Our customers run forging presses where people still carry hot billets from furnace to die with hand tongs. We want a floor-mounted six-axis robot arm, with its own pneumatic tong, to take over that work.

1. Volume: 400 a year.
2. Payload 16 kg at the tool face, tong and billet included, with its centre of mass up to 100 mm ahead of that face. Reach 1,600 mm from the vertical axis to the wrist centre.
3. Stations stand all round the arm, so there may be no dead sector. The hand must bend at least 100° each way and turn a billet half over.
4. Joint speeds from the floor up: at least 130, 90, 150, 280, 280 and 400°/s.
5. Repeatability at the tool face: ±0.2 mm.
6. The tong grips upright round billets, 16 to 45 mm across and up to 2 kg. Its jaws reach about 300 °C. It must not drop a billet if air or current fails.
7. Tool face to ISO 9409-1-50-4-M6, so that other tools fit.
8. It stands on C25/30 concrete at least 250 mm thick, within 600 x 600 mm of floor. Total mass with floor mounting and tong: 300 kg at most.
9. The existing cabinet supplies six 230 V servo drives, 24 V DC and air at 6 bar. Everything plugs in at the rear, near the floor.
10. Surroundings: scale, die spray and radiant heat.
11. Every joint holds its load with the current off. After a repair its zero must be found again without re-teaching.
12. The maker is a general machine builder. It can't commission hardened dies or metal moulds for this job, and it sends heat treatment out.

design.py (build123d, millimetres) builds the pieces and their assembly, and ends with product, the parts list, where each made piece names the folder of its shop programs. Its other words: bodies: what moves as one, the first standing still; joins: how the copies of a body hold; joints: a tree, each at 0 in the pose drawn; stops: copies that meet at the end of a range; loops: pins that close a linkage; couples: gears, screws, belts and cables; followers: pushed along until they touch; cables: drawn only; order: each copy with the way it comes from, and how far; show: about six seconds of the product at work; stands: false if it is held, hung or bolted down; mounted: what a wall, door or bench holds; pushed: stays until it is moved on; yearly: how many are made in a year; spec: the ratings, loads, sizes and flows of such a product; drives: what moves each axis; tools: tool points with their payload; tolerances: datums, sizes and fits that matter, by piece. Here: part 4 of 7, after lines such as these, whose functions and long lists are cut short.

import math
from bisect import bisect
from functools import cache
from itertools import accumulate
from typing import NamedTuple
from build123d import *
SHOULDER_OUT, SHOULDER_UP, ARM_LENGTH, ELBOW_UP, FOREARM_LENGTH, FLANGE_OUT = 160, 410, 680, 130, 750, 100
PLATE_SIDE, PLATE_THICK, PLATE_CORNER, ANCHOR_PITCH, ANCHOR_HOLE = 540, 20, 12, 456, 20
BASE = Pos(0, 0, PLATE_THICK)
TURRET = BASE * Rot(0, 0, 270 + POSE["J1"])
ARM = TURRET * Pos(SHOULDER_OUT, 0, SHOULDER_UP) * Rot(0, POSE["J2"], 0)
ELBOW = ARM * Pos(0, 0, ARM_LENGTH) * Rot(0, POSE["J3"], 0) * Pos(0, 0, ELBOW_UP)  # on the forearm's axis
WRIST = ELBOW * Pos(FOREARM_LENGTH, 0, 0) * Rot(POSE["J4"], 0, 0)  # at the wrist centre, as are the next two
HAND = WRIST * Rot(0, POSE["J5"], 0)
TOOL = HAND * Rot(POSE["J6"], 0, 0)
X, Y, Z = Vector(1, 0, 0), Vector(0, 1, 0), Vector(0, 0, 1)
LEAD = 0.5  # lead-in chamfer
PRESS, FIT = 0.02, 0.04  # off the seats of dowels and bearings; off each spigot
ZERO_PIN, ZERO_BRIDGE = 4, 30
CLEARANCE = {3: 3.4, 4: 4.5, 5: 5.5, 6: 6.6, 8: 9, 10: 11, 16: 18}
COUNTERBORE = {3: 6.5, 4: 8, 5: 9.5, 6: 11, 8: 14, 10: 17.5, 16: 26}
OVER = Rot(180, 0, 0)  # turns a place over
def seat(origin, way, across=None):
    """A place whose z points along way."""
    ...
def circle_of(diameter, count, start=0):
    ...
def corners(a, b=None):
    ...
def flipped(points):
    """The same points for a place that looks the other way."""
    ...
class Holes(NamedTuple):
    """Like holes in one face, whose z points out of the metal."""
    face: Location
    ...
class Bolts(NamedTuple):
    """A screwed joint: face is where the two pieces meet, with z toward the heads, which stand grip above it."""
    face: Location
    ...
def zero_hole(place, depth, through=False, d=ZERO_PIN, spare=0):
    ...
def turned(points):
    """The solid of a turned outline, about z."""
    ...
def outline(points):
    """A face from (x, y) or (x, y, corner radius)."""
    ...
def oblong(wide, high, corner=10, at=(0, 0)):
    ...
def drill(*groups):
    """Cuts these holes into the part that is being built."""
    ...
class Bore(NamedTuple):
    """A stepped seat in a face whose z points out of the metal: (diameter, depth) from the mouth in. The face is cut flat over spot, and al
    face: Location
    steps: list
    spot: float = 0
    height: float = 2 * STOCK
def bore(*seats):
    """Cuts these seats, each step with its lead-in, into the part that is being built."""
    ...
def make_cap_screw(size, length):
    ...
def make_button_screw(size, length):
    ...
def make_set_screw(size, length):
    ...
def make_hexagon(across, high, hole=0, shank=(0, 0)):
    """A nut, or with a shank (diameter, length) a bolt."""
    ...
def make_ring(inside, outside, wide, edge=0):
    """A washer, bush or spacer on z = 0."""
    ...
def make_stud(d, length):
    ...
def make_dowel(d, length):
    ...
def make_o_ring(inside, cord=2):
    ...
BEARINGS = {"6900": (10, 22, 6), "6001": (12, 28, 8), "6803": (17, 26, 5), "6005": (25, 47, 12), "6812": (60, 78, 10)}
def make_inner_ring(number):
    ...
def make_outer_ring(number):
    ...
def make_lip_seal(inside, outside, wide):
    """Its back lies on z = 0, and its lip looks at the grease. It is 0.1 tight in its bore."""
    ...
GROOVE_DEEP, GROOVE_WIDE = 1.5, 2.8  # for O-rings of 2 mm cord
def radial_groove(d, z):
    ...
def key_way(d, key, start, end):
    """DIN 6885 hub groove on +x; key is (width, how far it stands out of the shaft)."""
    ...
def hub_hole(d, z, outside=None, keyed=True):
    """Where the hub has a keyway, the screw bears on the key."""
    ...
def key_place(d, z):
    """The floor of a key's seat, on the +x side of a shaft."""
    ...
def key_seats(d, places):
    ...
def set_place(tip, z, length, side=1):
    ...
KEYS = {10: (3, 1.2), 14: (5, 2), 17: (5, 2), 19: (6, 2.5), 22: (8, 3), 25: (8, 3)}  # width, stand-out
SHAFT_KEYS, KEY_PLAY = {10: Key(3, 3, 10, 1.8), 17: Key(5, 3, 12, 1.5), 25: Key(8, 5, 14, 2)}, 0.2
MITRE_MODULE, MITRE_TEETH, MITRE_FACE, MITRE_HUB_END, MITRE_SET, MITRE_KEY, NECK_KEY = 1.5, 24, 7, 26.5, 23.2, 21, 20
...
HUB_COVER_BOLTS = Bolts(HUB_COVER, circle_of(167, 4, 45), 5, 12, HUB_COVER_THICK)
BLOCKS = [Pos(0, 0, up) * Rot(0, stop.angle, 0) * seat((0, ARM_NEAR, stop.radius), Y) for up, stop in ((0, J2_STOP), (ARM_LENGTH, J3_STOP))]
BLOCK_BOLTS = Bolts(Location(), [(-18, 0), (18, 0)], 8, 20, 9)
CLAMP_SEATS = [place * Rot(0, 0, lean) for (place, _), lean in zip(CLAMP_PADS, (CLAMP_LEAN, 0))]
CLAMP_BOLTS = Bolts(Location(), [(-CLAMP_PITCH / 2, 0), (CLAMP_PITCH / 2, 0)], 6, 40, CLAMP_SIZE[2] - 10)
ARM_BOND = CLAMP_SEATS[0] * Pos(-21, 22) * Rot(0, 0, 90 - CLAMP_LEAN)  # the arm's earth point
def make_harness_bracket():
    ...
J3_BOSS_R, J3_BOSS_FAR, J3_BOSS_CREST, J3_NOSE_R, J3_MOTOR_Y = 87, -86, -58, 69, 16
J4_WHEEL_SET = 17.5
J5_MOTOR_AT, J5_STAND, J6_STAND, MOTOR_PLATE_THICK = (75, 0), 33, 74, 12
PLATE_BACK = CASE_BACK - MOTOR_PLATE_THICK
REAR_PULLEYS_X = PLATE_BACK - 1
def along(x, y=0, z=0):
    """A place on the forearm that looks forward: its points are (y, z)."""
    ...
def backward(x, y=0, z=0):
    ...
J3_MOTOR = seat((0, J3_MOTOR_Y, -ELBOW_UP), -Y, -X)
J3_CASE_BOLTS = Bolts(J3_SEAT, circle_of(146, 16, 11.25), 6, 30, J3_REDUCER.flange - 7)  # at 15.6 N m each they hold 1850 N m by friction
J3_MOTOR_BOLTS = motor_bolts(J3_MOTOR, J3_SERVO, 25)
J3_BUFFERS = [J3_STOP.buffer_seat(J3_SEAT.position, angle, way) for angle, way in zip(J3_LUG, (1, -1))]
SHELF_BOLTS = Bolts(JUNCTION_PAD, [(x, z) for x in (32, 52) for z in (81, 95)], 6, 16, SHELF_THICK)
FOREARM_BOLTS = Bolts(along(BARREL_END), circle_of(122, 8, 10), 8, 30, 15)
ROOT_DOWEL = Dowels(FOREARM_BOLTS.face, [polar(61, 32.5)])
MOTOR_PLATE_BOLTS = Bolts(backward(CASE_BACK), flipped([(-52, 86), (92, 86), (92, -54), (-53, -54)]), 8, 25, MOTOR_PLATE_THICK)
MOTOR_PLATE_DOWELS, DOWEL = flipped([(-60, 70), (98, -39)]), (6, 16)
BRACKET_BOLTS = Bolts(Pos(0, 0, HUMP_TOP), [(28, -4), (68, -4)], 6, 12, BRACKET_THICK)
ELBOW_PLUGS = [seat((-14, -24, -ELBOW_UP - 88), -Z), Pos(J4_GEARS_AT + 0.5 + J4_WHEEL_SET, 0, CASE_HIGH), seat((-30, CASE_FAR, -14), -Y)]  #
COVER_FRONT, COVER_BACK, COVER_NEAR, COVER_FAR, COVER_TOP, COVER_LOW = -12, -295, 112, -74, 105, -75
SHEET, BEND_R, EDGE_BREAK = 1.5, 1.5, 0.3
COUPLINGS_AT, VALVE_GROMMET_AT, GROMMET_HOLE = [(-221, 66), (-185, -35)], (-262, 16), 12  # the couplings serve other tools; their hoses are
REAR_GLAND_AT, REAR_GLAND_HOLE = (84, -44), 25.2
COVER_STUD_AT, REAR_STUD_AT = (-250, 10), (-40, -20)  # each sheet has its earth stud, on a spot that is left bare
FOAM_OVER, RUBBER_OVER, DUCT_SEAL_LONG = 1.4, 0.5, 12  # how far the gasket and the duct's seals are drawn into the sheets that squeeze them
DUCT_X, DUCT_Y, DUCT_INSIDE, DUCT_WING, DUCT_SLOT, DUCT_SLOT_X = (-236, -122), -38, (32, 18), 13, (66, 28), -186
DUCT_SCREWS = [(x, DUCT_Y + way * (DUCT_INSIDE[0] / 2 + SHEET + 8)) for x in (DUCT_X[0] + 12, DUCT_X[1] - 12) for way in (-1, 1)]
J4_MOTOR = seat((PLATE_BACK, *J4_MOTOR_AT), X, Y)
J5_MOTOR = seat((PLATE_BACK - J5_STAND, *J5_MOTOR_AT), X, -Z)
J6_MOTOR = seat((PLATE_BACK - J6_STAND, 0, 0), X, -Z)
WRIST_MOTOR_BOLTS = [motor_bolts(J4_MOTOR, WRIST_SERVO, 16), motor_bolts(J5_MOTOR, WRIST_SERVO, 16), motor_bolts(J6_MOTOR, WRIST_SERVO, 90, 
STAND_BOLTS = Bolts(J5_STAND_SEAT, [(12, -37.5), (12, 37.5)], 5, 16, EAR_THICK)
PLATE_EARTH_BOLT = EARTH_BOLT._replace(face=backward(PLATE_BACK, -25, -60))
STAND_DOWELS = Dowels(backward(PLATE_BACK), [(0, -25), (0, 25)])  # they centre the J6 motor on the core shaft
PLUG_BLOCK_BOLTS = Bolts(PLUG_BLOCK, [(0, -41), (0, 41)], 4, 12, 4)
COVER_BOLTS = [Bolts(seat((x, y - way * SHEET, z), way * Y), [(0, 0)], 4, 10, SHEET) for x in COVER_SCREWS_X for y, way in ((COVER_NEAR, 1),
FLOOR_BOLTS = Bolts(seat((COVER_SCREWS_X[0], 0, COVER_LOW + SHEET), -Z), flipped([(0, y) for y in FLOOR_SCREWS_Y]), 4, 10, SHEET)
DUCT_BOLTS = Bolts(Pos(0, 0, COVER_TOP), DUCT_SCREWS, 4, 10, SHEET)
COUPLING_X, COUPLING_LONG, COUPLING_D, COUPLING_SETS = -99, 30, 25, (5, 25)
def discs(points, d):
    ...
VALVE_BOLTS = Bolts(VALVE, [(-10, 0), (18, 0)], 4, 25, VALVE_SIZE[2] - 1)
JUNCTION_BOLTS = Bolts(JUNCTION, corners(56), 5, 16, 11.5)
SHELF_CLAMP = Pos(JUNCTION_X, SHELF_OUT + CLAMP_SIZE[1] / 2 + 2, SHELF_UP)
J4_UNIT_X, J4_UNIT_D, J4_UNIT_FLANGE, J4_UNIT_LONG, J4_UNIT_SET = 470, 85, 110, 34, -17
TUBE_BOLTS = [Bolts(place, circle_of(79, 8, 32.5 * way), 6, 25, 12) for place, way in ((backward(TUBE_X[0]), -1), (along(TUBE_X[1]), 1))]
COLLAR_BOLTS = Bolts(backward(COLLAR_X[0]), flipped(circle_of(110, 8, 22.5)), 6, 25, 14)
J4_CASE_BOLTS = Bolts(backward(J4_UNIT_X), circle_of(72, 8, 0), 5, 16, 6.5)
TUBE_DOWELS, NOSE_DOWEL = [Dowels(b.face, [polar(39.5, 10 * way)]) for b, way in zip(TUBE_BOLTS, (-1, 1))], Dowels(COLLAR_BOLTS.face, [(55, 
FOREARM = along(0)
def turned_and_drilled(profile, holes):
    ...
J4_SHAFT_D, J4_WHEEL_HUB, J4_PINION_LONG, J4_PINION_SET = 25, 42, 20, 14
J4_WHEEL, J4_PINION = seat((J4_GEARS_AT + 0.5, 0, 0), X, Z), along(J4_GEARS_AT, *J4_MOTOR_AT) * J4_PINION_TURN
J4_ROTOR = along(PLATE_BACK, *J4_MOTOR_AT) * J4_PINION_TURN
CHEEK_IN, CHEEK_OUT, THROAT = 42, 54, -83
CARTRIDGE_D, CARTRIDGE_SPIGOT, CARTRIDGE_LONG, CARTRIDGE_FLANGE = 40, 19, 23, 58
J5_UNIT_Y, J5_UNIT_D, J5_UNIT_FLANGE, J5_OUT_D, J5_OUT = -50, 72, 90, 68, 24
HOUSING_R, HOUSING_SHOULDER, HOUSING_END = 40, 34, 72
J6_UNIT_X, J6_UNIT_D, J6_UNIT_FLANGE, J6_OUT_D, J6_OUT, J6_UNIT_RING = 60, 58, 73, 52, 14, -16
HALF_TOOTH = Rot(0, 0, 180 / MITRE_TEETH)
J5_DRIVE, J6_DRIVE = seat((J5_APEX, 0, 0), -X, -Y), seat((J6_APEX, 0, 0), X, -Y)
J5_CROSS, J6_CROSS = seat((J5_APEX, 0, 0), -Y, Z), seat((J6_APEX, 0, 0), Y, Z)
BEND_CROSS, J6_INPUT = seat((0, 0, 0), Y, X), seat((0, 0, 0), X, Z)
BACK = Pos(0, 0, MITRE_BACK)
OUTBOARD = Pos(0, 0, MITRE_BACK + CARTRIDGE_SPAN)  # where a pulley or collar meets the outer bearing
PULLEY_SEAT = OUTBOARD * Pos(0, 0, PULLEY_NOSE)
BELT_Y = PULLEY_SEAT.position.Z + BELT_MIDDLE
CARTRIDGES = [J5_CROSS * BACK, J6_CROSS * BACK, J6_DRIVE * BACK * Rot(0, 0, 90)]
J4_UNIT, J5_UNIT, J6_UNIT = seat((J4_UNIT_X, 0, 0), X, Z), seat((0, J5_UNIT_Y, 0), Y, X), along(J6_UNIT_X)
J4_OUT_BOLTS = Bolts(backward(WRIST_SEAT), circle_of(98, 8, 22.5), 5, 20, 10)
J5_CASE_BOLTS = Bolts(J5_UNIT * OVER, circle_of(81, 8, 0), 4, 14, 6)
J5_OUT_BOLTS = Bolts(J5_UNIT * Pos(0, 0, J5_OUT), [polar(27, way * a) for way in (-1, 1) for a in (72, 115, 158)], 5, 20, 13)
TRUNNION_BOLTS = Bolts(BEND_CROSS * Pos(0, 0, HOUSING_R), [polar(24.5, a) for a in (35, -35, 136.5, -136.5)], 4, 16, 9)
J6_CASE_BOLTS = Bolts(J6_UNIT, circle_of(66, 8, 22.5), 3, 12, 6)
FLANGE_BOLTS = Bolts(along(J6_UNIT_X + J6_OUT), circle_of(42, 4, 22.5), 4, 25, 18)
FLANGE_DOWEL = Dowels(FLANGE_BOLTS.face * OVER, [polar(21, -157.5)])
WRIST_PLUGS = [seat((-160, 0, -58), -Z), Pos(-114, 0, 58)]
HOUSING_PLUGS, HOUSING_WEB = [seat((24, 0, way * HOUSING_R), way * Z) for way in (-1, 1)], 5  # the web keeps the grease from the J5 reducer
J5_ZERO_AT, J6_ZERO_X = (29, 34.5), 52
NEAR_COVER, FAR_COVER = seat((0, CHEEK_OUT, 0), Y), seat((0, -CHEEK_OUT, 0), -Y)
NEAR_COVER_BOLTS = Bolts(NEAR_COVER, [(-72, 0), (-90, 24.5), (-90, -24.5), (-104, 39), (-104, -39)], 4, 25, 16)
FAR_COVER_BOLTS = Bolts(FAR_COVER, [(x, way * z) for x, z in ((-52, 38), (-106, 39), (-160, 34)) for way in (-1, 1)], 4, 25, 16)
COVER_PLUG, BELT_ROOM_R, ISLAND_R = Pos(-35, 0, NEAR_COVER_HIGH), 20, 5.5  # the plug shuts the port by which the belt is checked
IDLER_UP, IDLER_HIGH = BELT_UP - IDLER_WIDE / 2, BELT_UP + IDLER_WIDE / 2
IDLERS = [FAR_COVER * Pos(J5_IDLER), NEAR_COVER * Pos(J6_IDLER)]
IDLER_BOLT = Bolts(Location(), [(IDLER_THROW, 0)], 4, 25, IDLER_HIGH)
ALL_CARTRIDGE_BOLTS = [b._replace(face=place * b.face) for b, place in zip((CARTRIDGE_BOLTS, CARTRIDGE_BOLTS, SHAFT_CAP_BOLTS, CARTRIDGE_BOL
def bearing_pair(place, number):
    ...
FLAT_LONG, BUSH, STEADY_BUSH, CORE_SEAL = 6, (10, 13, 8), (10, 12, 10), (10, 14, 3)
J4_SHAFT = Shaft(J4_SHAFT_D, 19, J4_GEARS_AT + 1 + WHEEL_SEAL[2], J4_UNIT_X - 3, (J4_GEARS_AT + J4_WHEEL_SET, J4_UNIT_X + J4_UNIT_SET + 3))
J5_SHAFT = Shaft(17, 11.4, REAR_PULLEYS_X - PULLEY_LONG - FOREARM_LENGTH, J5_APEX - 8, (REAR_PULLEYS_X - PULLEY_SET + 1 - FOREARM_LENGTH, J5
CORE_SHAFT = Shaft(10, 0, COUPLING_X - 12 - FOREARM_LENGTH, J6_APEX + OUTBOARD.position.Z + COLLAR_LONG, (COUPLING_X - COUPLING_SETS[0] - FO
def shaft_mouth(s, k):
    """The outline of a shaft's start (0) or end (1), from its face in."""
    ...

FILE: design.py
def shaft_profile(s, stock=0):
    """stock: what is left a side for grinding."""
    return [*shaft_mouth(s, 0)[::-1], (s.d + 2 * stock, s.start, LEAD + stock), (s.d + 2 * stock, s.end, LEAD + stock), *shaft_mouth(s, 1)]


def make_shaft(s):
    with BuildPart() as shaft:
        add(turned(shaft_profile(s)))
        key_seats(s.d, s.keys)
        for z in s.flats:
            with Locations((s.d / 2 - FLAT, 0, z)):
                Box(2, s.d, FLAT_LONG, align=(Align.MIN, Align.CENTER, Align.CENTER), mode=Mode.SUBTRACT)
    return shaft.part


def make_bush(inside, outside, long):
    return make_ring(inside + FIT, outside, long, 0.3)


# The three strain-wave units, each with its crossed-roller bearing: the case's seat on z = 0, the output toward +z. All
J4_WAVE = "hollow strain wave reducer, size 25, 50:1, with crossed-roller bearing, bore 25 with 8 mm keyway"
J5_WAVE = "strain wave reducer, size 20, 80:1, with input shaft and crossed-roller bearing"
J6_WAVE = "strain wave reducer, size 17, 50:1, with input shaft and crossed-roller bearing"
WAVE_RATIO = {"J4": 50, "J5": 80, "J6": 50}
J4_CASE_THREADS, J5_OUT_THREADS, J6_OUT_THREADS = J4_CASE_BOLTS.seen_from(J4_UNIT).tapped(), J5_OUT_BOLTS.seen_from(J5_UNIT).tapped(), FLANGE_BOLTS.seen_from(J6_UNIT).tapped()
J4_INPUT_HOLE = hub_hole(J4_SHAFT_D, J4_UNIT_SET, J4_WHEEL_HUB)
J5_PULLEY = seat((0, -BELT_Y - BELT_MIDDLE, 0), Y, X)


def make_j4_wave_case():
    return turned_and_drilled([(38.1, 0), (J4_UNIT_D, 0, LEAD), (J4_UNIT_D, 23), (76, 23), (76, 14), (38.1, 14)], [J4_CASE_THREADS])


def make_j4_flexspline():
    return turned_and_drilled([(57, 14.5), (62, 14.5), (62, 24), (J4_UNIT_FLANGE, 24), (J4_UNIT_FLANGE, J4_UNIT_LONG, LEAD), (38.1, J4_UNIT_LONG), (38.1, 26), (57, 26)], [J4_OUT_BOLTS.seen_from(Pos(-FOREARM_LENGTH, 0, 0) * J4_UNIT).clear()])


def make_j4_wave_generator():
    with BuildPart() as generator:
        add(turned([(J4_SHAFT_D, -22, LEAD), (J4_WHEEL_HUB, -22, LEAD), (J4_WHEEL_HUB, -13), (38, -13), (38, 15), (56, 15), (56, 25), (38, 25), (38, J4_UNIT_LONG - 1), (21, J4_UNIT_LONG - 1), (21, -2), (J4_SHAFT_D, -2)]))
        key_way(J4_SHAFT_D, KEYS[J4_SHAFT_D], -22, -2)
        drill(J4_INPUT_HOLE)
    return generator.part


def make_j5_wave_case():
    return turned_and_drilled([(10.1, -6), (J5_UNIT_FLANGE, -6, LEAD), (J5_UNIT_FLANGE, 0), (J5_UNIT_D, 0), (J5_UNIT_D, 9, LEAD), (65, 9), (65, 1), (10.1, 1)], [J5_CASE_BOLTS.seen_from(J5_UNIT).clear()])


def make_j5_flexspline():
    return turned_and_drilled([(49, 1.5), (53, 1.5), (53, 10), (J5_OUT_D, 10), (J5_OUT_D, J5_OUT, LEAD), (0, J5_OUT), (0, 10.5), (49, 10.5)], [J5_OUT_THREADS])


def make_j5_wave_generator():
    end = J5_PULLEY.position.Y - J5_UNIT_Y
    with BuildPart() as generator:
        add(turned([(0, end + 1), (10, end + 1, LEAD), (10, 2), (48, 2), (48, 9.5), (0, 9.5)]))
        key_seats(10, [end + PULLEY_SET])
    return generator.part


def make_j6_wave_case():
    with BuildPart() as case:
        add(turned([(10.1, -20), (J6_UNIT_D, -20, LEAD), (J6_UNIT_D, 0), (J6_UNIT_FLANGE, 0), (J6_UNIT_FLANGE, 6), (J6_UNIT_D, 6), (J6_UNIT_D, 11), (J6_OUT_D + 1, 11), (J6_OUT_D + 1, -12), (10.1, -12)]))
        radial_groove(J6_UNIT_D, J6_UNIT_RING)
        drill(J6_CASE_BOLTS.seen_from(J6_UNIT).clear())
    return case.part


def make_j6_flexspline():
    return turned_and_drilled([(39, -11.5), (42, -11.5), (42, 0), (J6_OUT_D, 0), (J6_OUT_D, J6_OUT, LEAD), (0, J6_OUT), (0, -2), (39, -2)], [J6_OUT_THREADS, FLANGE_DOWEL.slip().seen_from(J6_UNIT)])


def make_j6_wave_generator():
    with BuildPart() as generator:
        add(turned([(0, 14 - J6_UNIT_X), (10, 14 - J6_UNIT_X, LEAD), (10, MITRE_BACK - J6_UNIT_X), (14, MITRE_BACK - J6_UNIT_X), (14, -20.5), (10, -20.5), (10, -11), (38, -11), (38, -3), (0, -3)]))
        key_seats(10, [MITRE_KEY - J6_UNIT_X])
    return generator.part


ROLLER_RINGS = {"J4": (62.06, 76, 9, 14), "J5": (53.06, 65, 8, 1), "J6": (42.06, J6_OUT_D + 1, 11, -12)}  # bore, outside, width, z


def make_roller_bearing(axis):
    inside, outside, wide, z = ROLLER_RINGS[axis]
    return turned([(inside, z), (outside, z), (outside, z + wide), (inside, z + wide)])


# The tilting housing and the tool flange
HOUSING_BORES = {
    "far": Bore(seat((0, -HOUSING_R, 0), -Y), [(J5_OUT_D, HOUSING_R + J5_UNIT_Y + J5_OUT)]),
    "near": Bore(TRUNNION_BOLTS.face, [(CARTRIDGE_D, HOUSING_R - J5_UNIT_Y - J5_OUT - HOUSING_WEB)]),
    "front": Bore(along(HOUSING_END), [(J6_UNIT_FLANGE + 1, HOUSING_END - J6_UNIT_X), (J6_UNIT_D, HOUSING_END - J6_UNIT_X + 21), (CARTRIDGE_D - 0.6, HOUSING_END - 2)]),
}
HOUSING_HOLES = [J5_OUT_BOLTS.clear(HOUSING_R - J5_UNIT_Y - J5_OUT - J5_OUT_BOLTS.grip), TRUNNION_BOLTS.tapped(), J6_CASE_BOLTS.tapped(), zero_hole(seat((J5_ZERO_AT[0], HOUSING_R, J5_ZERO_AT[1]), Y), 6, spare=1)]
HOUSING_PORTS = [*[plug_hole(place, HOUSING_R - CARTRIDGE_D / 2 + 2) for place in HOUSING_PLUGS], zero_hole(Pos(J6_ZERO_X, 0, HOUSING_R - 0.5), 6)]


def housing_side():
    return outline([(-HOUSING_R, -HOUSING_R, HOUSING_R - 1), (HOUSING_END, -HOUSING_R), (HOUSING_END, HOUSING_R), (-HOUSING_R, HOUSING_R, HOUSING_R - 1)])


def make_tilting_housing():
    with BuildPart() as housing:
        extrude(housing_side().moved(seat((0, 0, 0), -Y)), HOUSING_R, both=True)
        add(turned([(2 * HOUSING_R - 1, HOUSING_SHOULDER), (4 * HOUSING_R, HOUSING_SHOULDER), (4 * HOUSING_R, HOUSING_END), (2 * HOUSING_R - 1, HOUSING_END)]).moved(along(0)), mode=Mode.SUBTRACT)
        bore(*HOUSING_BORES.values())
        drill(*HOUSING_HOLES, *HOUSING_PORTS)
    return housing.part


# ISO 9409-1-50-4-M6
ISO_RIM, ISO_CIRCLE, ISO_RECESS, ISO_PIN = 63, 50, 31.5, [(0, 25)]
ADAPTER_THICK, TONG_SIDE, TIE_PITCH = 12, 64, 50
ADAPTER_BOLTS = Bolts(along(FLANGE_OUT), circle_of(ISO_CIRCLE, 4, 45), 6, 12, 5)
FLANGE_PROFILE = [(0, J6_UNIT_X + J6_OUT), (J6_OUT_D + FIT, J6_UNIT_X + J6_OUT), (J6_OUT_D + FIT, J6_UNIT_X + J6_OUT - 2.5, 0.4), (ISO_RIM, J6_UNIT_X + J6_OUT - 2.5, LEAD), (ISO_RIM, FLANGE_OUT, LEAD), (ISO_RECESS, FLANGE_OUT, LEAD), (ISO_RECESS, FLANGE_OUT - 6), (0, FLANGE_OUT - 6)]
FLANGE_HOLES = [h.seen_from(FOREARM) for h in (FLANGE_BOLTS.clear(FLANGE_OUT - J6_UNIT_X - J6_OUT - FLANGE_BOLTS.grip), ADAPTER_BOLTS.tapped(), Holes(ADAPTER_BOLTS.face, ISO_PIN, DOWEL[0] + PRESS, DOWEL[1] / 2 + 1, "ream", False),
                                               FLANGE_DOWEL.tight(), zero_hole(Pos(J6_ZERO_X + ZERO_BRIDGE, 0, ISO_RIM / 2), 6))]


def make_tool_flange():
    return turned_and_drilled(FLANGE_PROFILE, FLANGE_HOLES)


# ---------------------------------------------------------------- forging tong
# If the current fails, the valve's spring keeps the air on the closing side; if the air fails or a hose bursts, the check valve on the closing port shuts it in.
CYLINDER_X, CYLINDER_BORE, ROD_D, STROKE, AIR_BAR = (FLANGE_OUT + ADAPTER_THICK, 152), 50, 16, 10, 6
CHEEK_STEP, CHEEK_END, CHEEK_THIN, TONG_GAP, LEVER_THICK, TONGUE = 188, 234, 26, 10, 19.4, 9.4
CROSSHEAD_X, HEAD_PIN, TAIL_PIN, PIVOT, LINK_PIN, PIVOT_PIN = (165, 177), (184, 6.5), (190, 24), (224, 13), 5, 8
LINK_R, LINK_THICK, TONGUE_END, PIN_PLAY = 5.5, 4, 199, 0.05
LINK_PIN_LONG = 18  # the links are pressed on flush with its ends
PIVOT_LONG = 40  # the pivots stand in blind holes, so that warm cheeks can't lose them
PIVOT_SLEEVE = (PIVOT_PIN, 12, 2 * TONG_GAP)  # DIN 179: the cheeks close on it, and the finger turns on it
TIP, FINGER_IN, FINGER_OUT = 426, 12.5, 24
JAW_TANG, JAW_WIDE, JAW_TOP, JAW_THICK = 372, 28, 47, 12
JAW_VEE = 6.1  # the vees close on the thinnest billet before the piston ends its stroke; those over 42 mm lie on their edges
JAW_VENTS = [(TIP - JAW_WIDE / 2, z) for z in (18, 36)]  # scale falls out of the vee through them
TIE_BOLTS = Bolts(along(CYLINDER_X[0]), corners(TIE_PITCH), 6, 80, 70)
SIDE_SCREWS, SIDE_THICK, SIGHT_HOLES = [(x, way * 15.5) for x in (165, 208) for way in (-1, 1)], 2, [(182, 0), (203, 0)]
SIDE_BOLTS = [Bolts(seat((0, way * TONG_SIDE / 2, 0), way * Y), SIDE_SCREWS, 4, 10, SIDE_THICK) for way in (1, -1)]
JAW_BOLTS = Bolts(seat((0, FINGER_IN, 0), Y), [(380, 0), (393, 0)], 5, 16, 6)
JAW_WASHER = (5.3, 9, 1)  # the jaws run too hot for thread lock: their screws, of class 10.9, go in dry on ribbed conical washers, which they press flat
JAW_SEATS = JAW_BOLTS._replace(grip=JAW_BOLTS.grip - JAW_WASHER[2])
PORTS = [seat((x, y, -TONG_SIDE / 2), -Z, -X) for x, y in ((CYLINDER_X[0] + 8, -7), (CYLINDER_X[1] - 8, 7))]
SWITCHES, SWITCH_SIZE = [along(x, y, 2.5 - TONG_SIDE / 2) for x, y in ((114, -18), (130, 18))], (4, 20)
PORT_D, PORT_PITCH = 9.7, 0.907  # G 1/8
PORT_HOLES = [Holes(place, [(0, 0)], PORT_D, 6, "tap", fine=PORT_PITCH) for place in PORTS]
ROD_STUD = 8
ADAPTER_HOLES = [h.seen_from(FOREARM) for h in (ADAPTER_BOLTS.clear(ADAPTER_THICK - ADAPTER_BOLTS.grip), TIE_BOLTS.tapped(ADAPTER_THICK), Holes(backward(FLANGE_OUT), flipped(ISO_PIN), DOWEL[0] - PRESS, ADAPTER_THICK, "ream"))]
ADAPTER_SPIGOT = 4
CHEEK_HOLES = [Holes(along(CHEEK_END), TIE_BOLTS.points[:2], CLEARANCE[6], CHEEK_END - CYLINDER_X[1], sink=(COUNTERBORE[6], CHEEK_END - CYLINDER_X[0] - TIE_BOLTS.grip)), Holes(Pos(0, 0, TONG_GAP) * OVER, [PIVOT, (PIVOT[0], -PIVOT[1])], PIVOT_PIN - PRESS, PIVOT_LONG / 2 - TONG_GAP + 0.5, "ream", False),
               *[b.tapped()._replace(points=[p for p in SIDE_SCREWS if p[1] * way < 0]) for b, way in zip(SIDE_BOLTS, (1, -1))]]
CROSSHEAD_HOLES = [Holes(backward(CROSSHEAD_X[0]), [(0, 0)], ROD_STUD, 10, "tap", False), Holes(Pos(0, 0, TONGUE / 2), [HEAD_PIN, (HEAD_PIN[0], -HEAD_PIN[1])], LINK_PIN + PIN_PLAY, TONGUE, "ream")]
FINGER_HOLES = [Holes(Pos(0, 0, LEVER_THICK / 2), [PIVOT], PIVOT_SLEEVE[1] + PIN_PLAY, LEVER_THICK, "ream"), Holes(Pos(0, 0, TONGUE / 2), [TAIL_PIN], LINK_PIN + PIN_PLAY, TONGUE, "ream"), JAW_SEATS.clear(FINGER_OUT - FINGER_IN - JAW_SEATS.grip)]
LINK_LONG = math.dist(HEAD_PIN, TAIL_PIN)
LINK_HOLES = Holes(Pos(0, 0, LINK_THICK), [(0, 0), (LINK_LONG, 0)], LINK_PIN - PRESS, LINK_THICK, "ream")
LINK = Pos(*HEAD_PIN) * Rot(0, 0, math.degrees(math.atan2(TAIL_PIN[1] - HEAD_PIN[1], TAIL_PIN[0] - HEAD_PIN[0])))
PAIR = [Location(), OVER]  # the tong's two halves


def make_tong_adapter():
    with BuildPart() as adapter:
        extrude(Plane.XY.offset(FLANGE_OUT) * oblong(TONG_SIDE, TONG_SIDE, 2), ADAPTER_THICK)
        add(turned([(0, FLANGE_OUT - ADAPTER_SPIGOT), (ISO_RECESS - FIT, FLANGE_OUT - ADAPTER_SPIGOT, LEAD), (ISO_RECESS - FIT, FLANGE_OUT), (0, FLANGE_OUT)]))
        drill(*ADAPTER_HOLES)
    return adapter.part


def make_cylinder_body():
    with BuildPart() as body:
        extrude(oblong(TONG_SIDE, TONG_SIDE, 3).moved(along(CYLINDER_X[0])), CYLINDER_X[1] - CYLINDER_X[0], dir=X)
        add(turned([(0, CYLINDER_X[0] + 3), (30, CYLINDER_X[0] + 3), (30, CYLINDER_X[0] + 5), (CYLINDER_BORE, CYLINDER_X[0] + 5), (CYLINDER_BORE, CYLINDER_X[1] - 7), (ROD_D + 0.06, CYLINDER_X[1] - 7), (ROD_D + 0.06, CYLINDER_X[1]), (0, CYLINDER_X[1])]).moved(along(0)), mode=Mode.SUBTRACT)
        drill(Holes(along(CYLINDER_X[1]), TIE_BOLTS.points, CLEARANCE[6], CYLINDER_X[1] - CYLINDER_X[0]), *PORT_HOLES, *[Holes(place, [(0, 0)], 3, 10) for place in PORTS])
        drill(*[Holes(seat((0, way * TONG_SIDE / 2, 0), way * Y), [(121, -15 * way), (139, 15 * way)], 7, 5, "flat", False, (15, 1.5)) for way in (-1, 1)])
        with BuildSketch(Plane(along(CYLINDER_X[0]))):
            with Locations(*[(place.position.Y, place.position.Z) for place in SWITCHES]):
                Circle(SWITCH_SIZE[0] / 2)
                Rectangle(2, 3, align=(Align.CENTER, Align.MAX))
        extrude(amount=CYLINDER_X[1] - CYLINDER_X[0], mode=Mode.SUBTRACT)
    return body.part


def make_piston_rod():
    """As drawn, at the end of its outward stroke."""
    front, back = CYLINDER_X[1] - 7, CYLINDER_X[0] + 5 + STROKE
    return turned([(0, back), (CYLINDER_BORE - 0.08, back), (CYLINDER_BORE - 0.08, front), (ROD_D, front), (ROD_D, CROSSHEAD_X[0], LEAD), (ROD_STUD, CROSSHEAD_X[0]), (ROD_STUD, CROSSHEAD_X[0] + 8, 0.6), (0, CROSSHEAD_X[0] + 8)])


PILOT = seat((0, -8, 9), -Y)


def make_flow_valve(body=11):
    """An elbow fitting with a throttle; its hose leaves along +x, and the pilot hose along -y."""
    with BuildPart() as valve:
        add(make_hexagon(13, 3, 0, (PORT_D, 5)))
        add(turned([(0, 3), (body, 3), (body, 15, 1), (4, 15), (4, 19), (7, 19), (7, 22), (0, 22)]))
        add(turned([(0, 0), (10, 0), (10, 15, 1), (6, 15), (6, 8), (0, 8)]).moved(seat((0, 0, 9), X)))
        add(turned([(0, -8), (8, -8), (8, 5, 1), (4, 5), (4, 0), (0, 0)]).moved(PILOT))
    return valve.part


def make_cylinder_switch():
    return make_dowel(*SWITCH_SIZE)


def make_tong_cheek():
    side = [(CYLINDER_X[1], TONG_GAP), (CHEEK_END, TONG_GAP), (CHEEK_END, CHEEK_THIN), (CHEEK_STEP, CHEEK_THIN), (CHEEK_STEP, TONG_SIDE / 2), (CYLINDER_X[1], TONG_SIDE / 2)]
    with BuildPart() as cheek:
        extrude(outline(side).moved(seat((0, 0, 0), -Y)), TONG_SIDE / 2, both=True)
        drill(*CHEEK_HOLES)
    return cheek.part


def side_plate_outline():
    with BuildSketch(mode=Mode.PRIVATE) as flat:
        add(outline([(x, way * z, 2) for way in (-1, 1) for x, z in [(CYLINDER_X[1] + 1, TONG_SIDE / 2 - 1), (CHEEK_STEP - 2, TONG_SIDE / 2 - 1), (CHEEK_STEP + 6, CHEEK_THIN - 2), (CHEEK_END - 2, CHEEK_THIN - 2)][::-way]]))
        add([discs(SIDE_SCREWS, CLEARANCE[4]), discs(SIGHT_HOLES, 12)], mode=Mode.SUBTRACT)
    return flat.sketch


def make_side_plate():
    with BuildPart() as plate:
        extrude(side_plate_outline(), SIDE_THICK)
    return plate.part


def crosshead_outline():
    half, end = HEAD_PIN[1] + 6, HEAD_PIN[0] + 6
    return outline([(CROSSHEAD_X[0], -half, 1), (end, -half, 6), (end, half, 6), (CROSSHEAD_X[0], half, 1)])


def tongue_cut(start, end):
    """Thins a lever to its tongue, from both sides."""
    for way in (-1, 1):
        with Locations(((start + end) / 2, 0, way * (TONGUE + LEVER_THICK) / 2)):
            Box(end - start, 2 * TONG_SIDE, LEVER_THICK, mode=Mode.SUBTRACT)


def make_crosshead():
    with BuildPart() as head:
        extrude(crosshead_outline(), LEVER_THICK / 2, both=True)
        tongue_cut(CROSSHEAD_X[1], TONGUE_END)
        drill(*CROSSHEAD_HOLES)
    return head.part


def link_outline():
    with BuildSketch(mode=Mode.PRIVATE) as flat:
        with Locations((LINK_LONG / 2, 0)):
            SlotCenterToCenter(LINK_LONG, 2 * LINK_R)
    return flat.sketch


def make_tong_link():
    with BuildPart() as link:
        extrude(link_outline(), LINK_THICK)
        drill(LINK_HOLES)
    return link.part


def finger_outline():
    (x, y), (px, py) = TAIL_PIN, PIVOT
    return outline([(x - 6, y + 6, 5.5), (x - 6, y - 5.5, 5.5), (px - 8, py - 9, 12), (px + 36, py - 8, 60), (px + 76, FINGER_IN, 60), (TIP - 2, FINGER_IN), (TIP - 2, FINGER_OUT, 2), (px + 66, FINGER_OUT, 60), (px + 14, py + 9, 60), (x + 8, y + 6, 20)])


def make_tong_finger():
    with BuildPart() as finger:
        extrude(finger_outline(), LEVER_THICK / 2, both=True)
        tongue_cut(CROSSHEAD_X[1], TONGUE_END)
        drill(*FINGER_HOLES)
    return finger.part


def jaw_outline():
    half = LEVER_THICK / 2
    return outline([(JAW_TANG, -half, 2), (TIP, -half, 2), (TIP, JAW_TOP, 2), (TIP - JAW_WIDE, JAW_TOP, 2), (TIP - JAW_WIDE, half, 4), (JAW_TANG, half, 2)])


def jaw_holes(side):
    """From the gripping side."""
    face = seat((0, side * (FINGER_IN - JAW_THICK), 0), -side * Y)
    return [Holes(face, JAW_BOLTS.points, JAW_BOLTS.size, JAW_THICK, "tap"), Holes(face, [(x, side * z) for x, z in JAW_VENTS], 6, JAW_THICK)]


def make_jaw(side):
    """A vee of 120 degrees takes the upright billet; side is +1 for the near jaw, -1 for the far one."""
    face, middle, half = FINGER_IN - JAW_THICK, TIP - JAW_WIDE / 2, JAW_VEE * math.tan(math.radians(60))
    with BuildPart() as jaw:
        extrude(jaw_outline().moved(seat((0, FINGER_IN, 0), -Y)), JAW_THICK, dir=-Y)
        extrude(outline([(middle - half, face), (middle + half, face), (middle, face + JAW_VEE)]), JAW_TOP + 1, both=True, mode=Mode.SUBTRACT)
        drill(*jaw_holes(1))
        if side < 0:
            mirror(about=Plane.XZ, mode=Mode.REPLACE)
    return jaw.part


# ---------------------------------------------------------------- where the parts stand
J2_MOTOR_Z, J3_MOTOR_Z = J2_CASE_Y - J2_MOTOR_Y, J3_CASE_Y - J3_MOTOR_Y  # in their reducers' frames
J2_INPUT_BOLT = input_bolt(J2_MOTOR, J2_SERVO, 20, 8)
J3_INPUT_BOLT = input_bolt(J3_MOTOR, J3_SERVO, 80, J3_REDUCER.out - INPUT_SUNK - J3_MOTOR_Z - J3_SERVO.reach)  # its head sits on the end of the gear, whose teeth leave no room for a counterbore
CARRIER_HOLES = {"J1": [h.seen_from(J1_SEAT) for h in (J1_CARRIER_BOLTS.clear(J1_OUT - J1_UNDER - J1_CARRIER_BOLTS.grip), GUARD_BOLTS.tapped())], "J2": [J2_CARRIER_BOLTS.seen_from(J2_CARRIER).tapped()], "J3": [J3_CARRIER_BOLTS.seen_from(J3_CARRIER).tapped()]}
CASE_HOLES = {name: b._replace(face=Location()).clear(r.flange - b.grip) for name, b, r in (("J1", J1_CASE_BOLTS, J1_REDUCER), ("J2", J2_CASE_BOLTS, J2_REDUCER), ("J3", J3_CASE_BOLTS, J3_REDUCER))}
CENTRE_BEARING = TURRET * Pos(0, 0, J1_GEARS_AT + J1_FACE + 2)
TWISTED = WRIST * Pos(-FOREARM_LENGTH, 0, 0)  # the forearm's frame, turned with the wrist
LONG_SHAFTS = WRIST * seat((0, 0, 0), X, -Y)

WRIST_MOTORS = [ELBOW * place for place in (J4_MOTOR, J5_MOTOR, J6_MOTOR)]
WRIST_ROTORS = [ELBOW * J4_ROTOR, ELBOW * along(PLATE_BACK - J5_STAND, *J5_MOTOR_AT), TWISTED * seat((PLATE_BACK - J6_STAND, 0, 0), X, -Y)]
CROSS_SHAFTS = [WRIST * J5_CROSS * HALF_TOOTH, WRIST * J6_CROSS * HALF_TOOTH, HAND * BEND_CROSS * HALF_TOOTH]
MITRES = [*CROSS_SHAFTS, WRIST * J6_DRIVE, HAND * J6_INPUT]
PULLEYS = [*[place * PULLEY_SEAT for place in CROSS_SHAFTS], WRIST * J5_PULLEY]
MOTOR_PULLEY, SHAFT_PULLEY = ELBOW * backward(REAR_PULLEYS_X, *J5_MOTOR_AT), TWISTED * seat((REAR_PULLEYS_X, 0, 0), -X, -Y)
COUPLING, CORE_COLLAR, NECK_COLLAR = TWISTED * seat((COUPLING_X, 0, 0), -X, -Y), WRIST * J6_DRIVE * OUTBOARD, WRIST * J5_DRIVE * OUTBOARD
J4_SHAFT_AT = ELBOW * seat((0, 0, 0), X, Z)
KEY_PLACES = {"Key": [*[place * key_place(10, MITRE_KEY) for place in MITRES], *[place * key_place(10, PULLEY_SET) for place in PULLEYS], LONG_SHAFTS * key_place(CORE_SHAFT.d, CORE_SHAFT.keys[0])],
              "J5 shaft key": [LONG_SHAFTS * key_place(J5_SHAFT.d, z) for z in J5_SHAFT.keys], "J4 shaft key": [J4_SHAFT_AT * key_place(J4_SHAFT.d, z) for z in J4_SHAFT.keys]}
SMALL_CARTRIDGES = [*[WRIST * place for place in CARTRIDGES], HAND * BEND_CROSS * BACK]  # the last is the trunnion
SMALL_BEARINGS = [place for cartridge in SMALL_CARTRIDGES for place in bearing_pair(cartridge, "6900")]
IDLER_BEARINGS = [WRIST * place * Pos(0, 0, IDLER_UP) for place in IDLERS]
TILT_BEARING = WRIST * seat((0, CHEEK_OUT - BEARINGS["6812"][2], 0), Y)
AIR_COUPLINGS = [ELBOW * seat((x, COVER_NEAR, z), Y) for x, z in COUPLINGS_AT] + [BASE * PANEL * Pos(*AIR_INLET_AT, PANEL_THICK)]
REAR_GLAND = ELBOW * backward(COVER_BACK, *REAR_GLAND_AT)
BEHIND_SHEET = Pos(0, 0, -SHEET) * OVER
CLINCH_NUTS = [*[ELBOW * DUCT_BOLTS.face * Pos(p) * BEHIND_SHEET for p in DUCT_SCREWS], *[ELBOW * b.face * BEHIND_SHEET for b in COVER_BOLTS[4:]]]
AIR_NUTS = [place * Pos(0, 0, -wall) * OVER for place, wall in zip(AIR_COUPLINGS, (SHEET, SHEET, PANEL_THICK))]
EARTH_STUDS = [seat((COVER_STUD_AT[0], COVER_FAR + SHEET, COVER_STUD_AT[1]), Y), seat((COVER_BACK + SHEET, *REAR_STUD_AT), X, Z)]  # on the sheets' inner faces
EARTH_POINTS = [(BASE, PANEL * EARTH_BOLT.face), (ELBOW, PLATE_EARTH_BOLT.face * Rot(0, 0, -135)), *[(ELBOW, place) for place in EARTH_STUDS],
                (BASE, PANEL * OUTER_EARTH_BOLT.face), *[(BASE, place) for place in (*BASE_BONDS, FLOOR_BOND)], (ARM, ARM_BOND)]
BUFFERS = [TURRET * J2_LUG_FACES[0], ARM * BLOCKS[0] * J2_STOP.block_seat, *[ELBOW * place for place in J3_BUFFERS]]
DUCT_SEALS = [ELBOW * along(x, DUCT_Y, COVER_TOP + DUCT_INSIDE[1] / 2) for x in (DUCT_X[1] - DUCT_SEAL_LONG, DUCT_X[0])]
ON_WASHER = Pos(0, 0, TOOTHED_WASHER[2])
PAWL = BASE * PAWL_SEAT * PAWL_AXIS * Pos(0, 0, PAWL_PLAY / 2) * Rot(0, 0, -PAWL_SWING)


def plugs(place, m, *turns):
    """Where a motor's two plugs stand; turns: the way that each outlet looks."""
    return [place * socket * Rot(0, 0, turn) for socket, turn in zip(m.sockets, turns)]


PLUGS = {"J1": plugs(J1_MOTOR, J1_SERVO, 0, 0), "J2": plugs(J2_MOTOR, J2_SERVO, 0, 0), "J3": plugs(J3_MOTOR, J3_SERVO, -150, 160),
         "J4": plugs(J4_MOTOR, WRIST_SERVO, -60, -90), "J5": plugs(J5_MOTOR, WRIST_SERVO, -135, -135), "J6": plugs(J6_MOTOR, WRIST_SERVO, 135, 150)}
ANCHORS, ANCHOR_LONG = [PLATE_TOP * Pos(p) for p in REAR_ANCHORS], 55  # the studs go on 125 mm, bonded into the floor, but end here at its face
GREASE_PLUGS = [*[TURRET * place for place in TURRET_PLUGS], *[ELBOW * place for place in ELBOW_PLUGS], WRIST * NEAR_COVER * COVER_PLUG, *[ARM * place for place in DRAINS],
                *[WRIST * place for place in WRIST_PLUGS], *[HAND * place for place in HOUSING_PLUGS], BASE * J1_SEAT * J1_DRAIN]
TONG_HALVES = [TOOL * half for half in PAIR]
HARNESS_CLAMPS = [*[ARM * place for place in CLAMP_SEATS], TURRET * TURRET_CLAMP, ELBOW * SHELF_CLAMP]
SMALL_DOWELS = [*[place for dowels in (ROOT_DOWEL, *TUBE_DOWELS, NOSE_DOWEL, STAND_DOWELS) for place in dowels.places(ELBOW)], *FLANGE_DOWEL.places(TOOL)]
LINK_LEVELS = (LINK_PIN_LONG / 2 - LINK_THICK, -LINK_PIN_LONG / 2)
LUG_LONG = 22


@cache
def make_cable_lug():
    with BuildPart() as lug:
        add(make_ring(5.3, 10, LUG_THICK))
        with Locations((3, 0)):
            Box(LUG_LONG - 3, 5, LUG_THICK, align=(Align.MIN, Align.CENTER, Align.MIN))
        add(make_ring(0, 5, 10).moved(seat((LUG_LONG - 10, 0, 2.5), X)))
    return lug.part


def radial_ring(d):
    return make_o_ring(d - 2 * GROOVE_DEEP)


def face_ring(r):
    return Pos(0, 0, r.out - GROOVE_DEEP / 2)


def on_flat(hub, d):
    return hub * set_place(d / 2 - FLAT, COLLAR_SET, 4)


def on_key(hub, d, z):
    return hub * set_place(d / 2 + (SHAFT_KEYS[d].high - SHAFT_KEYS[d].sunk if d in SHAFT_KEYS else KEYS[d][1]), z, 4)


# Set screws hold hubs along their shafts, and keys carry the torque. All have medium thread lock: thread, length, places
SET_SCREWS = {
    "J1 pinion set screw": (6, 6, [TURRET * J1_PINION * set_place(J1_SERVO.shaft / 2, J1_PINION_SET, 6, -1)]),
    "J4 pinion set screw": (4, 6, [ELBOW * J4_PINION * set_place(WRIST_SERVO.shaft / 2, J4_PINION_SET, 6, -1)]),
    "J4 shaft set screw": (4, 4, [on_key(ELBOW * J4_WHEEL, J4_SHAFT_D, J4_WHEEL_SET), on_key(ELBOW * J4_UNIT, J4_SHAFT_D, J4_UNIT_SET)]),
    "Mitre set screw": (4, 4, [on_key(place, 10, MITRE_SET) for place in MITRES]),
    "Pulley set screw": (4, 4, [on_key(place, 10, PULLEY_SET) for place in PULLEYS]),
    "J5 shaft set screw": (4, 4, [on_key(WRIST * J5_DRIVE, 17, MITRE_SET), on_flat(NECK_COLLAR, 17), on_key(SHAFT_PULLEY, 17, PULLEY_SET)]),
    "Core shaft set screw": (4, 4, [on_flat(CORE_COLLAR, 10), on_key(COUPLING, 10, COUPLING_SETS[0])]),
    "Key set screw": (4, 4, [on_key(MOTOR_PULLEY, 14, PULLEY_SET), on_key(COUPLING, 14, COUPLING_SETS[1])]),
}

# Screwed joints: the standard, and each pattern with the frame that it is given in.
# All but the earth, bond and jaw screws go in with medium thread lock, which also seals those that reach a grease room. Cap screws, but for the jaws', are of class 12.9;
# in aluminium they are tightened to the torque of class 8.8, but for the J3 case screws, which have 17 mm of thread; both aluminium castings are treated to T6.
CAP, BUTTON = "ISO4762", "ISO7380"
SCREWS = {
    "Panel screw": (BUTTON, [(BASE, PANEL_BOLTS)]),
    "Socket screw": (CAP, [(BASE * PANEL, SOCKET_BOLTS)]),
    "Board screw": (BUTTON, [(BASE * PANEL, BOARD_BOLTS)]),
    "Earth screw": (BUTTON, [(BASE * PANEL, EARTH_BOLT), (BASE * PANEL, OUTER_EARTH_BOLT)]),
    "Bond screw": (BUTTON, [(link * place, BOND_BOLT) for link, place in EARTH_POINTS[5:]] + [(BASE * SITE_EARTH, BOND_BOLT._replace(grip=TOOTHED_WASHER[2]))]),
    "Grip screw": (CAP, [(BASE * PANEL, GRIP_BOLTS)]),
    "Pawl seat screw": (CAP, [(BASE * PAWL_SEAT, PAWL_SEAT_BOLTS)]),
    "J1 case screw": (CAP, [(BASE, J1_CASE_BOLTS)]),
    "J1 carrier screw": (CAP, [(TURRET, J1_CARRIER_BOLTS)]),
    "Guard screw": (CAP, [(TURRET, GUARD_BOLTS)]),
    "J1 motor screw": (CAP, [(TURRET, J1_MOTOR_BOLTS)]),
    "J2 case screw": (CAP, [(TURRET, J2_CASE_BOLTS)]),
    "J2 motor screw": (CAP, [(TURRET, J2_MOTOR_BOLTS)]),
    "J2 input screw": (CAP, [(TURRET, J2_INPUT_BOLT)]),
    "J2 carrier screw": (CAP, [(ARM, J2_CARRIER_BOLTS)]),
    "Hub cover screw": (BUTTON, [(ARM, HUB_COVER_BOLTS)]),
    "Block screw": (CAP, [(ARM * place, BLOCK_BOLTS) for place in BLOCKS]),
    "Buffer screw": (CAP, [(place, BUFFER_BOLT) for place in BUFFERS]),
    "Clamp screw": (CAP, [(place, CLAMP_BOLTS) for place in HARNESS_CLAMPS]),
    "Harness bracket screw": (CAP, [(TURRET, HARNESS_BRACKET_BOLTS)]),
    "J3 carrier screw": (CAP, [(ARM, J3_CARRIER_BOLTS)]),
    "J3 case screw": (CAP, [(ELBOW, J3_CASE_BOLTS)]),
    "J3 motor screw": (CAP, [(ELBOW, J3_MOTOR_BOLTS)]),
    "J3 input screw": (CAP, [(ELBOW, J3_INPUT_BOLT)]),
    "Root screw": (CAP, [(ELBOW, FOREARM_BOLTS)]),
    "Rear tube screw": (CAP, [(ELBOW, TUBE_BOLTS[0])]),
    "Front tube screw": (CAP, [(ELBOW, TUBE_BOLTS[1])]),
    "Nose screw": (CAP, [(ELBOW, COLLAR_BOLTS)]),
    "J4 case screw": (CAP, [(ELBOW, J4_CASE_BOLTS)]),
    "Motor plate screw": (CAP, [(ELBOW, MOTOR_PLATE_BOLTS)]),
    "J4 motor screw": (CAP, [(ELBOW, WRIST_MOTOR_BOLTS[0])]),
    "J5 motor screw": (CAP, [(ELBOW, WRIST_MOTOR_BOLTS[1])]),
    "Stand screw": (CAP, [(ELBOW, STAND_BOLTS)]),
    "Plate earth screw": (BUTTON, [(ELBOW, PLATE_EARTH_BOLT)]),
    "J6 motor screw": (CAP, [(ELBOW, WRIST_MOTOR_BOLTS[2])]),
    "Plug block screw": (CAP, [(ELBOW, PLUG_BLOCK_BOLTS)]),
    "Near cover screw": (BUTTON, [(ELBOW, b) for b in COVER_BOLTS if b.face.position.Y > 0]),
    "Far cover screw": (BUTTON, [(ELBOW, b) for b in COVER_BOLTS if b.face.position.Y < 0]),
    "Floor screw": (BUTTON, [(ELBOW, FLOOR_BOLTS)]),
    "Duct thread-locked screw": (BUTTON, [(ELBOW, DUCT_BOLTS)]),
    "Bracket thread-locked screw": (CAP, [(ELBOW, BRACKET_BOLTS)]),
    "Valve screw": (CAP, [(ELBOW, VALVE_BOLTS)]),
    "Junction bracket screw": (CAP, [(ELBOW, SHELF_BOLTS)]),
    "Junction screw": (CAP, [(ELBOW, JUNCTION_BOLTS)]),
    "J4 output screw": (CAP, [(WRIST, J4_OUT_BOLTS)]),
    "J5 cartridge screw": (CAP, [(WRIST, ALL_CARTRIDGE_BOLTS[0])]),
    "J6 cartridge screw": (CAP, [(WRIST, ALL_CARTRIDGE_BOLTS[1])]),
    "Core cartridge screw": (CAP, [(WRIST, ALL_CARTRIDGE_BOLTS[2])]),
    "Neck cartridge screw": (CAP, [(WRIST, ALL_CARTRIDGE_BOLTS[3])]),
    "J5 case screw": (CAP, [(WRIST, J5_CASE_BOLTS)]),
    "J5 idler screw": (BUTTON, [(WRIST * IDLERS[0], IDLER_BOLT)]),
    "J6 idler screw": (BUTTON, [(WRIST * IDLERS[1], IDLER_BOLT)]),
    "J6 belt cover screw": (CAP, [(WRIST, NEAR_COVER_BOLTS)]),
    "J5 belt cover screw": (CAP, [(WRIST, FAR_COVER_BOLTS)]),
    "J5 output screw": (CAP, [(HAND, J5_OUT_BOLTS)]),
    "Trunnion screw": (CAP, [(HAND, TRUNNION_BOLTS)]),
    "J6 case screw": (CAP, [(HAND, J6_CASE_BOLTS)]),
    "Flange screw": (CAP, [(TOOL, FLANGE_BOLTS)]),
    "Adapter screw": (CAP, [(TOOL, ADAPTER_BOLTS)]),
    "Tie screw": (CAP, [(TOOL, TIE_BOLTS)]),
    "Near plate thread-locked screw": (BUTTON, [(TOOL, SIDE_BOLTS[0])]),
    "Far plate thread-locked screw": (BUTTON, [(TOOL, SIDE_BOLTS[1])]),
    "Near jaw screw": (CAP, [(TONG_HALVES[0], JAW_BOLTS)]),
    "Far jaw screw": (CAP, [(TONG_HALVES[1], JAW_BOLTS)]),
}


def heads(name):
    return [place for link, bolts in SCREWS[name][1] for place in bolts.heads(link)]


def screws(name):
    standard, ((_, bolts), *_) = SCREWS[name]
    screw = (make_cap_screw if standard == CAP else make_button_screw)(bolts.size, bolts.length)
    return [place * screw for place in heads(name)]


def set_screws(name):
    size, length, places = SET_SCREWS[name]
    return [place * make_set_screw(size, length) for place in places]


def placed(piece, places, link=Location()):
    return [link * place * piece for place in places]


if __name__ == "__main__":
    assembly = Compound(children=[
        Location() * make_floor_plate(),  # Floor plate-1
        *placed(make_stud(16, ANCHOR_LONG), [place * Pos(0, 0, ANCHOR_LONG - PLATE_THICK) for place in ANCHORS]),  # Anchor stud
        *placed(make_ring(17, 30, 3), [*ANCHORS, *[BASE * Pos(x, y, FOOT_SEAT) for x, y in FOOT_BOLTS.points]]),  # Washer
        *placed(make_hexagon(24, 14.8, 16), [place * Pos(0, 0, 3) for place in ANCHORS]),  # Anchor nut
        *placed(make_anchor_screw(), ANCHOR_BOLTS.heads(Location())),  # Anchor thread-locked screw
        *placed(make_dowel(*FOOT_DOWEL), [Pos(x, y, -FOOT_DOWEL_DEEP) for x, y in FOOT_DOWELS], BASE),  # Foot dowel
        BASE * make_base(),  # Base-1
        BASE * MARK_PLATE * make_zero_mark(),  # Zero mark-1
        *placed(make_hexagon(24, 10, 0, (FOOT_BOLTS.size, FOOT_BOLTS.length)), FOOT_BOLTS.heads(BASE)),  # Foot bolt
        BASE * PANEL * make_connector_plate(),  # Connector plate-1
        BASE * PANEL_SEAT * Pos(0, 0, (GASKET_SQUEEZED - GASKET_THICK) / 2) * make_panel_gasket(),  # Panel gasket-1
        *screws("Panel screw"),  # Panel screw
        BASE * SIGNAL.place * make_socket(SIGNAL),  # Socket-1
        BASE * SIGNAL.place * make_hood(SIGNAL),  # Hood-1
        BASE * POWER.place * make_socket(POWER),  # Power socket-1
        BASE * POWER.place * make_hood(POWER),  # Power hood-1
        *screws("Socket screw"),  # Socket screw
        *placed(make_ring(3, *STANDOFF), [Pos(x, y, PANEL_THICK) * OVER for x, y in STANDOFF_AT], BASE * PANEL),  # Standoff
        BASE * PANEL * BOARD * make_battery_board(),  # Battery board-1
        *screws("Board screw"),  # Board screw
        *placed(make_ring(*TOOTHED_WASHER), [link * place for link, place in (*EARTH_POINTS, (BASE, SITE_EARTH))]),  # Toothed washer
        *placed(make_cable_lug(), [link * place * ON_WASHER for link, place in EARTH_POINTS]),  # Earth lug
        *screws("Earth screw"),  # Earth screw
        *screws("Bond screw"),  # Bond screw
        *placed(make_ring(*GRIP_SPACER), [GRIP_BOLTS.face * Pos(p) for p in GRIP_BOLTS.points], BASE * PANEL),  # Grip spacer
        BASE * PANEL * make_cable_grip(POWER_GRIP),  # Cable grip-1
        BASE * PANEL * make_cable_grip(SIGNAL_GRIP),  # Signal grip-1
        *screws("Grip screw"),  # Grip screw
        BASE * PAWL_SEAT * make_pawl_seat(),  # Pawl seat-1
        *screws("Pawl seat screw"),  # Pawl seat screw
        *placed(make_dowel(*PAWL_DOWEL), [Pos(x, y, -PAWL_DOWEL[1] / 2) for x, y in PAWL_DOWELS], BASE * PAWL_SEAT),  # Pawl seat dowel
        *placed(make_pawl_buffer(), PAWL_BUFFERS, BASE * PAWL_SEAT),  # J1 buffer
        PAWL * make_stop_pawl(),  # Stop pawl-1
        BASE * PAWL_SEAT * PAWL_AXIS * Pos(0, 0, -PAWL_SUNK) * make_shoulder_screw(*PAWL_SCREW),  # Pawl screw-1

        BASE * J1_SEAT * make_cycloid_case(J1_REDUCER, CASE_HOLES["J1"], J1_DRAIN_HOLE),  # J1 reducer case-1
        *placed(make_main_bearing(J1_REDUCER), main_bearing_places(J1_REDUCER), BASE * J1_SEAT),  # J1 main bearing
        *screws("J1 case screw"),  # J1 case screw
        TURRET * J1_SEAT * make_cycloid_carrier(J1_REDUCER, *CARRIER_HOLES["J1"]),  # J1 reducer carrier-1
        *placed(make_cycloid_disc(J1_REDUCER), disc_places(J1_REDUCER), TURRET * J1_SEAT),  # J1 cycloid disc
        *placed(make_crank(J1_REDUCER), crank_places(J1_REDUCER), TURRET * J1_SEAT),  # J1 crank
        TURRET * J1_SEAT * make_centre_gear(),  # J1 centre gear-1
        *screws("J1 carrier screw"),  # J1 carrier screw
        TURRET * make_turret(),  # Turret-1
        TURRET * Pos(0, 0, DISC_LOW + 2) * make_lip_seal(*J1_SEAL),  # J1 seal-1
        CENTRE_BEARING * make_inner_ring("6812"),  # Centre bearing inner ring-1
        CENTRE_BEARING * make_outer_ring("6812"),  # Centre bearing outer ring-1
        TURRET * Pos(0, 0, J1_UNDER) * make_guard_tube(),  # Guard tube-1
        TURRET * Pos(0, 0, GUARD_RING) * radial_ring(GUARD_D),  # Guard O-ring-1
        TURRET * Pos(0, 0, J1_UNDER + GUARD_SPIGOT[1] / 2) * radial_ring(GUARD_SPIGOT[0]),  # Spigot O-ring-1
        *screws("Guard screw"),  # Guard screw
        TURRET * Pos(0, 0, GUARD_TOP - CABLE_SEAL_LONG) * make_cable_seal(),  # Cable seal-1
        TURRET * make_harness_bracket(),  # Harness bracket-1
        *screws("Harness bracket screw"),  # Harness bracket screw
        TURRET * J1_MOTOR * make_stator(J1_SERVO),  # J1 stator-1
        TURRET * J1_ROTOR * make_rotor(J1_SERVO),  # J1 rotor-1
        TURRET * J1_MOTOR * make_brake(J1_SERVO),  # J1 brake-1
        TURRET * J1_MOTOR * make_encoder(J1_SERVO),  # J1 encoder-1
        *screws("J1 motor screw"),  # J1 motor screw
        TURRET * J1_PINION * make_j1_pinion(),  # J1 pinion-1
        *set_screws("J1 pinion set screw"),  # J1 pinion set screw
        *placed(radial_ring(J1_SERVO.spigot), [place * Pos(0, 0, J1_SERVO.pilot / 2) for place in (J1_MOTOR, J2_MOTOR)], TURRET),  # Motor O-ring
